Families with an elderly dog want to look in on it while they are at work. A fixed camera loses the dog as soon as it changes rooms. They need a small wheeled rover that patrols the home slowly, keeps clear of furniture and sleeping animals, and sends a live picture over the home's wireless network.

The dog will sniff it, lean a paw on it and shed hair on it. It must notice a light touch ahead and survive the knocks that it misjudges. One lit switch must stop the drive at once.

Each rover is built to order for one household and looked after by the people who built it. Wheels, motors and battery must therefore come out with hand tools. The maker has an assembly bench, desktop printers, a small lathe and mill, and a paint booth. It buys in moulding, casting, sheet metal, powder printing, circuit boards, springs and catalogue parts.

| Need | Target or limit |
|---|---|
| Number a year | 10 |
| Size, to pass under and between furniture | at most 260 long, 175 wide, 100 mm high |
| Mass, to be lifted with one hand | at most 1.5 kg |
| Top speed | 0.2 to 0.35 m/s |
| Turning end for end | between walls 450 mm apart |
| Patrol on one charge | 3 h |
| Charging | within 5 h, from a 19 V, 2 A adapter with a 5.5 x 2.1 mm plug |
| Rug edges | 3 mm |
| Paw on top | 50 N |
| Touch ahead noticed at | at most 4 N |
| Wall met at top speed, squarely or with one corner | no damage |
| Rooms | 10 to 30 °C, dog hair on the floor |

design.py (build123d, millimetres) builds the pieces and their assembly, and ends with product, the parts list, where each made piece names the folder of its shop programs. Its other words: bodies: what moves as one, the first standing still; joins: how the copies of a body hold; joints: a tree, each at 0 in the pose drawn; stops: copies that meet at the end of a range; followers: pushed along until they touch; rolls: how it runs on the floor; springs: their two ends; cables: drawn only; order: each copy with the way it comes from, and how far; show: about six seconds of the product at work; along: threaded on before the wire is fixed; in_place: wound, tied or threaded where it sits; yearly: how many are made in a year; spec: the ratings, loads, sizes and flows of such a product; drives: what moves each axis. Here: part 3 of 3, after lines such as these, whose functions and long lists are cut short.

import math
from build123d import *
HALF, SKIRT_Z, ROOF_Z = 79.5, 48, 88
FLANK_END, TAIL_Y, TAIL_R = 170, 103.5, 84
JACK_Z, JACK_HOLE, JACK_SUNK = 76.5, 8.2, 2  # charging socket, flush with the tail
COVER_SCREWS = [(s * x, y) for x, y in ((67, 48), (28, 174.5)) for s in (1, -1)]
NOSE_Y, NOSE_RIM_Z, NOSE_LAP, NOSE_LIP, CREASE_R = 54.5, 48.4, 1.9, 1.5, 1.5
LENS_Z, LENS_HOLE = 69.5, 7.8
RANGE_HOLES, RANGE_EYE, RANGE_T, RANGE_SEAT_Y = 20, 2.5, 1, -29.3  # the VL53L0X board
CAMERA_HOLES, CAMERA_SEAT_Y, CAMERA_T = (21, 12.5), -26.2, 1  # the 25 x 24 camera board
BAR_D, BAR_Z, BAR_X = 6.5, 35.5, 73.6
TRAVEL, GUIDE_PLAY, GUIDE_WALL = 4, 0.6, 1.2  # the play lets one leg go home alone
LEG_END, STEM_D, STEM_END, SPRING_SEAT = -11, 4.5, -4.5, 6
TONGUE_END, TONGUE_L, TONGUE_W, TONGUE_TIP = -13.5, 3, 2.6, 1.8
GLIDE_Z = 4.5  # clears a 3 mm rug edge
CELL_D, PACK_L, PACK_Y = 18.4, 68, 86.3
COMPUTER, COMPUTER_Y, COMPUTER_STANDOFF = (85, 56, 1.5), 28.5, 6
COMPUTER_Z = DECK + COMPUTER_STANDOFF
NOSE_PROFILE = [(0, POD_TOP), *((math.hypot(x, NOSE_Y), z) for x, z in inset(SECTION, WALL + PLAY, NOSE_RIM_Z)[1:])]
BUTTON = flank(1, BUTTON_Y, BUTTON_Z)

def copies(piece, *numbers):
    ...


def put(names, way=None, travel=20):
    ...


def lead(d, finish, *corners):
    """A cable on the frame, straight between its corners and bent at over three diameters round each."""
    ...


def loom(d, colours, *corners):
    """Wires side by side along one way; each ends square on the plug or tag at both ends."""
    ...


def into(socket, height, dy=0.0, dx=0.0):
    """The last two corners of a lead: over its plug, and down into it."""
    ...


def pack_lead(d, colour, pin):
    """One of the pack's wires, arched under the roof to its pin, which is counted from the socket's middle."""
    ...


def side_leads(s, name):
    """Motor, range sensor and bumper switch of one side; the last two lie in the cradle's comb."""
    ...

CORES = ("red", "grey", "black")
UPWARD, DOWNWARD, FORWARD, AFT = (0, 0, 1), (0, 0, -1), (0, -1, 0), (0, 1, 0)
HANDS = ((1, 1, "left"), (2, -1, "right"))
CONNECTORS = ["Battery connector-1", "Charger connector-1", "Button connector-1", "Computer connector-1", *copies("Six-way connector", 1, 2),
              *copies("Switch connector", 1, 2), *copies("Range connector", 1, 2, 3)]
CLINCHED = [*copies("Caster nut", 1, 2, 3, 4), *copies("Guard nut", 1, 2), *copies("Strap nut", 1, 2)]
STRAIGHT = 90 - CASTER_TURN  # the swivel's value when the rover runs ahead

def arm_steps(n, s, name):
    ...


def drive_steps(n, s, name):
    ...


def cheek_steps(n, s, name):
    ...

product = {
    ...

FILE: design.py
    # Rails: pack 11.1 V (9 to 12.6), 10 A, red, black and the thermistor's white -> J1 -> 5 A slow fuse.
    #   Motor rail 11.1 V, 0.6 A running, 1.7 A at most, behind the MOSFET Q1. Logic rail 5.1 V, 3 A, from the step-down converter U1.
    #   Adapter 19 V, 2 A (16 to 28 V): tail socket -> pair -> J2 -> 2 A fuse -> diode -> U1 and the charger U4; the MOSFET Q4 then takes U1 off the pack.
    #   U4 charges with 1 A to 12.55 V, only between 0 and 40 C at the thermistor, and a timer ends it after 4.4 hours.
    # Left and right motor: H-bridges U2 and U3, limited to 0.85 A (2.8 W in a jammed motor, whose bridge the microcontroller opens when its
    #   encoder stands), six-wire leads to J4 and J5, which also carry each encoder's 5 V and two channels. No brakes: the bridges short the motors.
    # Button: four-wire lead to J3 (contact and lamp). Switched on, it starts U1, which the microcontroller then holds on.
    #   Switched off, it opens Q1 and so stops the drives at once; the microcontroller has the computer halt, and only then lets go of U1.
    #   At 9.9 V on the pack it does the same unasked, and Q1 opens with the logic rail.
    #   This lead and the adapter's lie in a loop each, long enough to plug them in with the cover lifted.
    # Bumper switches, normally closed: pairs to J6 and J7, on inputs of the microcontroller; a tie under each grommet relieves the tags.
    # Range sensors: five-wire leads to J8, J9 and J10 (5 V, ground, I2C, enable).
    # Computer: six-wire lead from the seven-way J11 (5 V twice, an empty way, ground twice, serial). Camera: ribbon to the computer.
    # No fan: air rises through the slots under the computer, past its heat sink and out of the vents.
    "cables": [
        *side_leads(1, "left"), *side_leads(-1, "right"),
        pack_lead(1.7, "red", -1), pack_lead(1.7, "black", 0), pack_lead(1, "white", 1),  # red and black are thin-wall AWG 18
        *loom(1.4, ("red", "black"), (0, TAIL_Y + TAIL_R - JACK_SUNK - 13, JACK_Z), (0, 169.5, JACK_Z), (-8, 156, 75), (-44, 150, 75), (-44, 130, 75),
              (-18, 130, 75), (-14, 146, 82), *into("charger", 82)),
        *loom(1.1, ("red", "yellow", "green", "black"), BUTTON.from_local_coords((2.5, 0, -17.5)), (44, 98, 66), (44, 108, 79), (43, 126, 79.5),
              (12, 130, 79.5), (12, 151, 79.5), (43, 152, 79.5), *into("button", 79.5)),
        *loom(1, CORES, (0, RANGE_SEAT_Y + 4, 56.2), (0, -19, 56.2), (12, -8, 56.2), (12, -8, 78), (17, 60, 78), *into("front range", 78)),
        *loom(1.5, CORES, (-29, COMPUTER_Y + 24.5, COMPUTER_Z + COMPUTER[2] + 16), (-29, COMPUTER_Y + 24.5, 80), *into("computer", 80)),
        lead(0.4, "white plastic", (0, CAMERA_SEAT_Y + 2.3, LENS_Z - 9), (0, CAMERA_SEAT_Y + 2.3, 58.8), (0, -18, 58.8), (0, -14, 81),
             (4, COMPUTER_Y - 16.5, 81), (4, COMPUTER_Y - 16.5, COMPUTER_Z + COMPUTER[2] + 5.5)),
    ],
    "order": [
        put(["Chassis plate-1"]),
        put(CLINCHED[:-2], UPWARD),
        put(CLINCHED[-2:], DOWNWARD),
        {"group": "bumper", "steps": [
            put(["Caster beam-1"]),
            *[step for hand in HANDS for step in arm_steps(*hand)],
            put(copies("Bumper spring", 1, 2), FORWARD, 40),
            put(["Bumper bar-1"], FORWARD, 40),
            *[put([f"End block-{n}"], (s, 0, 0)) for n, s, _ in HANDS],
            put(copies("End block bolt", 1, 2, 3, 4), FORWARD, 30)]},
        put(["@bumper"], DOWNWARD, 30),
        put(copies("Arm screw", 1, 2, 3, 4), UPWARD),
        put(copies("Grommet", 1, 2), UPWARD),  # round the switches' leads, whose plugs have gone up through the holes
        put(["Caster plate-1", "Caster fork-1", "Caster wheel-1"], DOWNWARD),
        {"put": ["Caster screw-1"], "path": [[0, 0, -10.2], [12, 0, 0], [0, 0, -40]]},
        put(copies("Caster screw", 2, 3, 4), DOWNWARD, 45),
        {"put": copies("Cable tie", 1, 2), "in_place": "tied"},
        *[step for hand in HANDS for step in drive_steps(*hand)],
        put(copies("Grommet", 3, 4), UPWARD),  # round the motors' leads, which have come in through the throats
        put(["Encoder guard-1"], DOWNWARD, 35),
        put(copies("Guard screw", 1, 2), DOWNWARD, 35),
        put(["Battery cradle-1"], UPWARD),
        put(["Battery pack-1"], UPWARD, 30),
        {"group": "strap", "steps": [put(["Battery strap-1"]), put(["Battery pad-1"], DOWNWARD, 30)]},
        put(["@strap"], UPWARD, 30),
        put(copies("Strap screw", 1, 2), UPWARD, 30),
        put(copies("Computer standoff", 1, 2, 3, 4), UPWARD),
        put(["Computer-1", "Computer ports-1", "Computer headers-1"], UPWARD, 30),
        put(copies("Computer screw", 1, 2, 3, 4), UPWARD, 30),
        put(["Heat sink-1"], UPWARD),
        {"group": "board", "steps": [put(["Drive board-1"]), put([*CONNECTORS, "Microcontroller-1"], UPWARD)]},
        put(["@board"], UPWARD, 30),
        put(copies("Board screw", 1, 2, 3, 4), UPWARD),
        {"group": "nose", "steps": [
            put(["Nose-1"]),
            put(copies("Nose insert", 1, 2, 3, 4), DOWNWARD),
            put(copies("Camera insert", 1, 2) + copies("Range insert", 1, 2), AFT, 40),
            put(["Range sensor-3"], AFT, 40),
            put(copies("Range screw", 1, 2), AFT, 40),
            put(["Camera-1", "Camera lens-1"], AFT, 40),
            put(copies("Camera screw", 1, 2), AFT, 40),
            *[step for hand in HANDS for step in cheek_steps(*hand)]]},
        put(["@nose"], UPWARD, 45),
        put(copies("Nose screw", 1, 2, 3, 4), DOWNWARD, 45),
        {"group": "cover", "steps": [
            put(["Cover-1"]),
            put(copies("Cover insert", 1, 2, 3, 4), DOWNWARD),
            put(["Button body-1", "Button light ring-1", "Button-1"], BUTTON.z_dir, 40),
            put(["Button nut-1"], -BUTTON.z_dir, 30),
            put(["Charging socket-1"], AFT),
            put(["Socket nut-1"], FORWARD)]},
        put(["@cover"], UPWARD, 50),
        put(copies("Cover screw", 1, 2), DOWNWARD, 45),
        put(copies("Tail glide", 1, 2), DOWNWARD),
        put(copies("Tail screw", 1, 2), DOWNWARD, 55),
    ],
    "show": [
        {"move": {"button": 2}, "seconds": 0.3},
        {"move": {"button": 0}, "light": True, "seconds": 0.3},
        {"move": {"roll": 40, "caster swivel": STRAIGHT, "caster wheel": 130}, "seconds": 0.6},
        {"move": {"roll": 300, "caster wheel": 1120}, "seconds": 1.4, "steady": True},
        {"move": {"roll": 304, "bumper": TRAVEL, "caster wheel": 1135}, "seconds": 0.4},
        {"move": {"roll": 300, "bumper": 0, "caster wheel": 1120}, "seconds": 0.4},
        {"move": {"roll": 240, "caster swivel": STRAIGHT - 180, "caster wheel": 1290}, "seconds": 0.9},
        {"move": {"roll": 0, "caster wheel": 2210}, "seconds": 1.8},
    ],
    "spec": {"size": [159, 234, 88], "grams": 1250, "volts": 11.1, "watts": 11, "run_hours": 3,
             "loads": [{"on": "Cover-1", "newtons": 50, "way": DOWNWARD, "at": [0, PACK_Y, ROOF_Z]},
                       {"on": "Bumper bar-1", "newtons": 35, "way": AFT, "at": [0, NOSE_Y - NOSE_PROFILE[-1][0] - BAR_D, BAR_Z]},
                       {"on": "Left bumper arm-1", "newtons": 90, "way": AFT, "at": [BAR_X, LEG_END + TRAVEL, BAR_Z + (BAR_D + STEM_D) / 4]},
                       {"on": "End block-1", "newtons": 50, "way": FORWARD, "at": [BAR_X + BAR_D / 2 - 1, TONGUE_END, BAR_Z]},
                       {"on": "Left bumper arm-1", "newtons": 35, "way": UPWARD, "at": [HALF - 4, -4, GLIDE_Z]},
                       {"on": "Tail glide-1", "newtons": 50, "way": UPWARD, "at": [COVER_SCREWS[2][0], COVER_SCREWS[2][1] + 6, GLIDE_Z]}]},
}
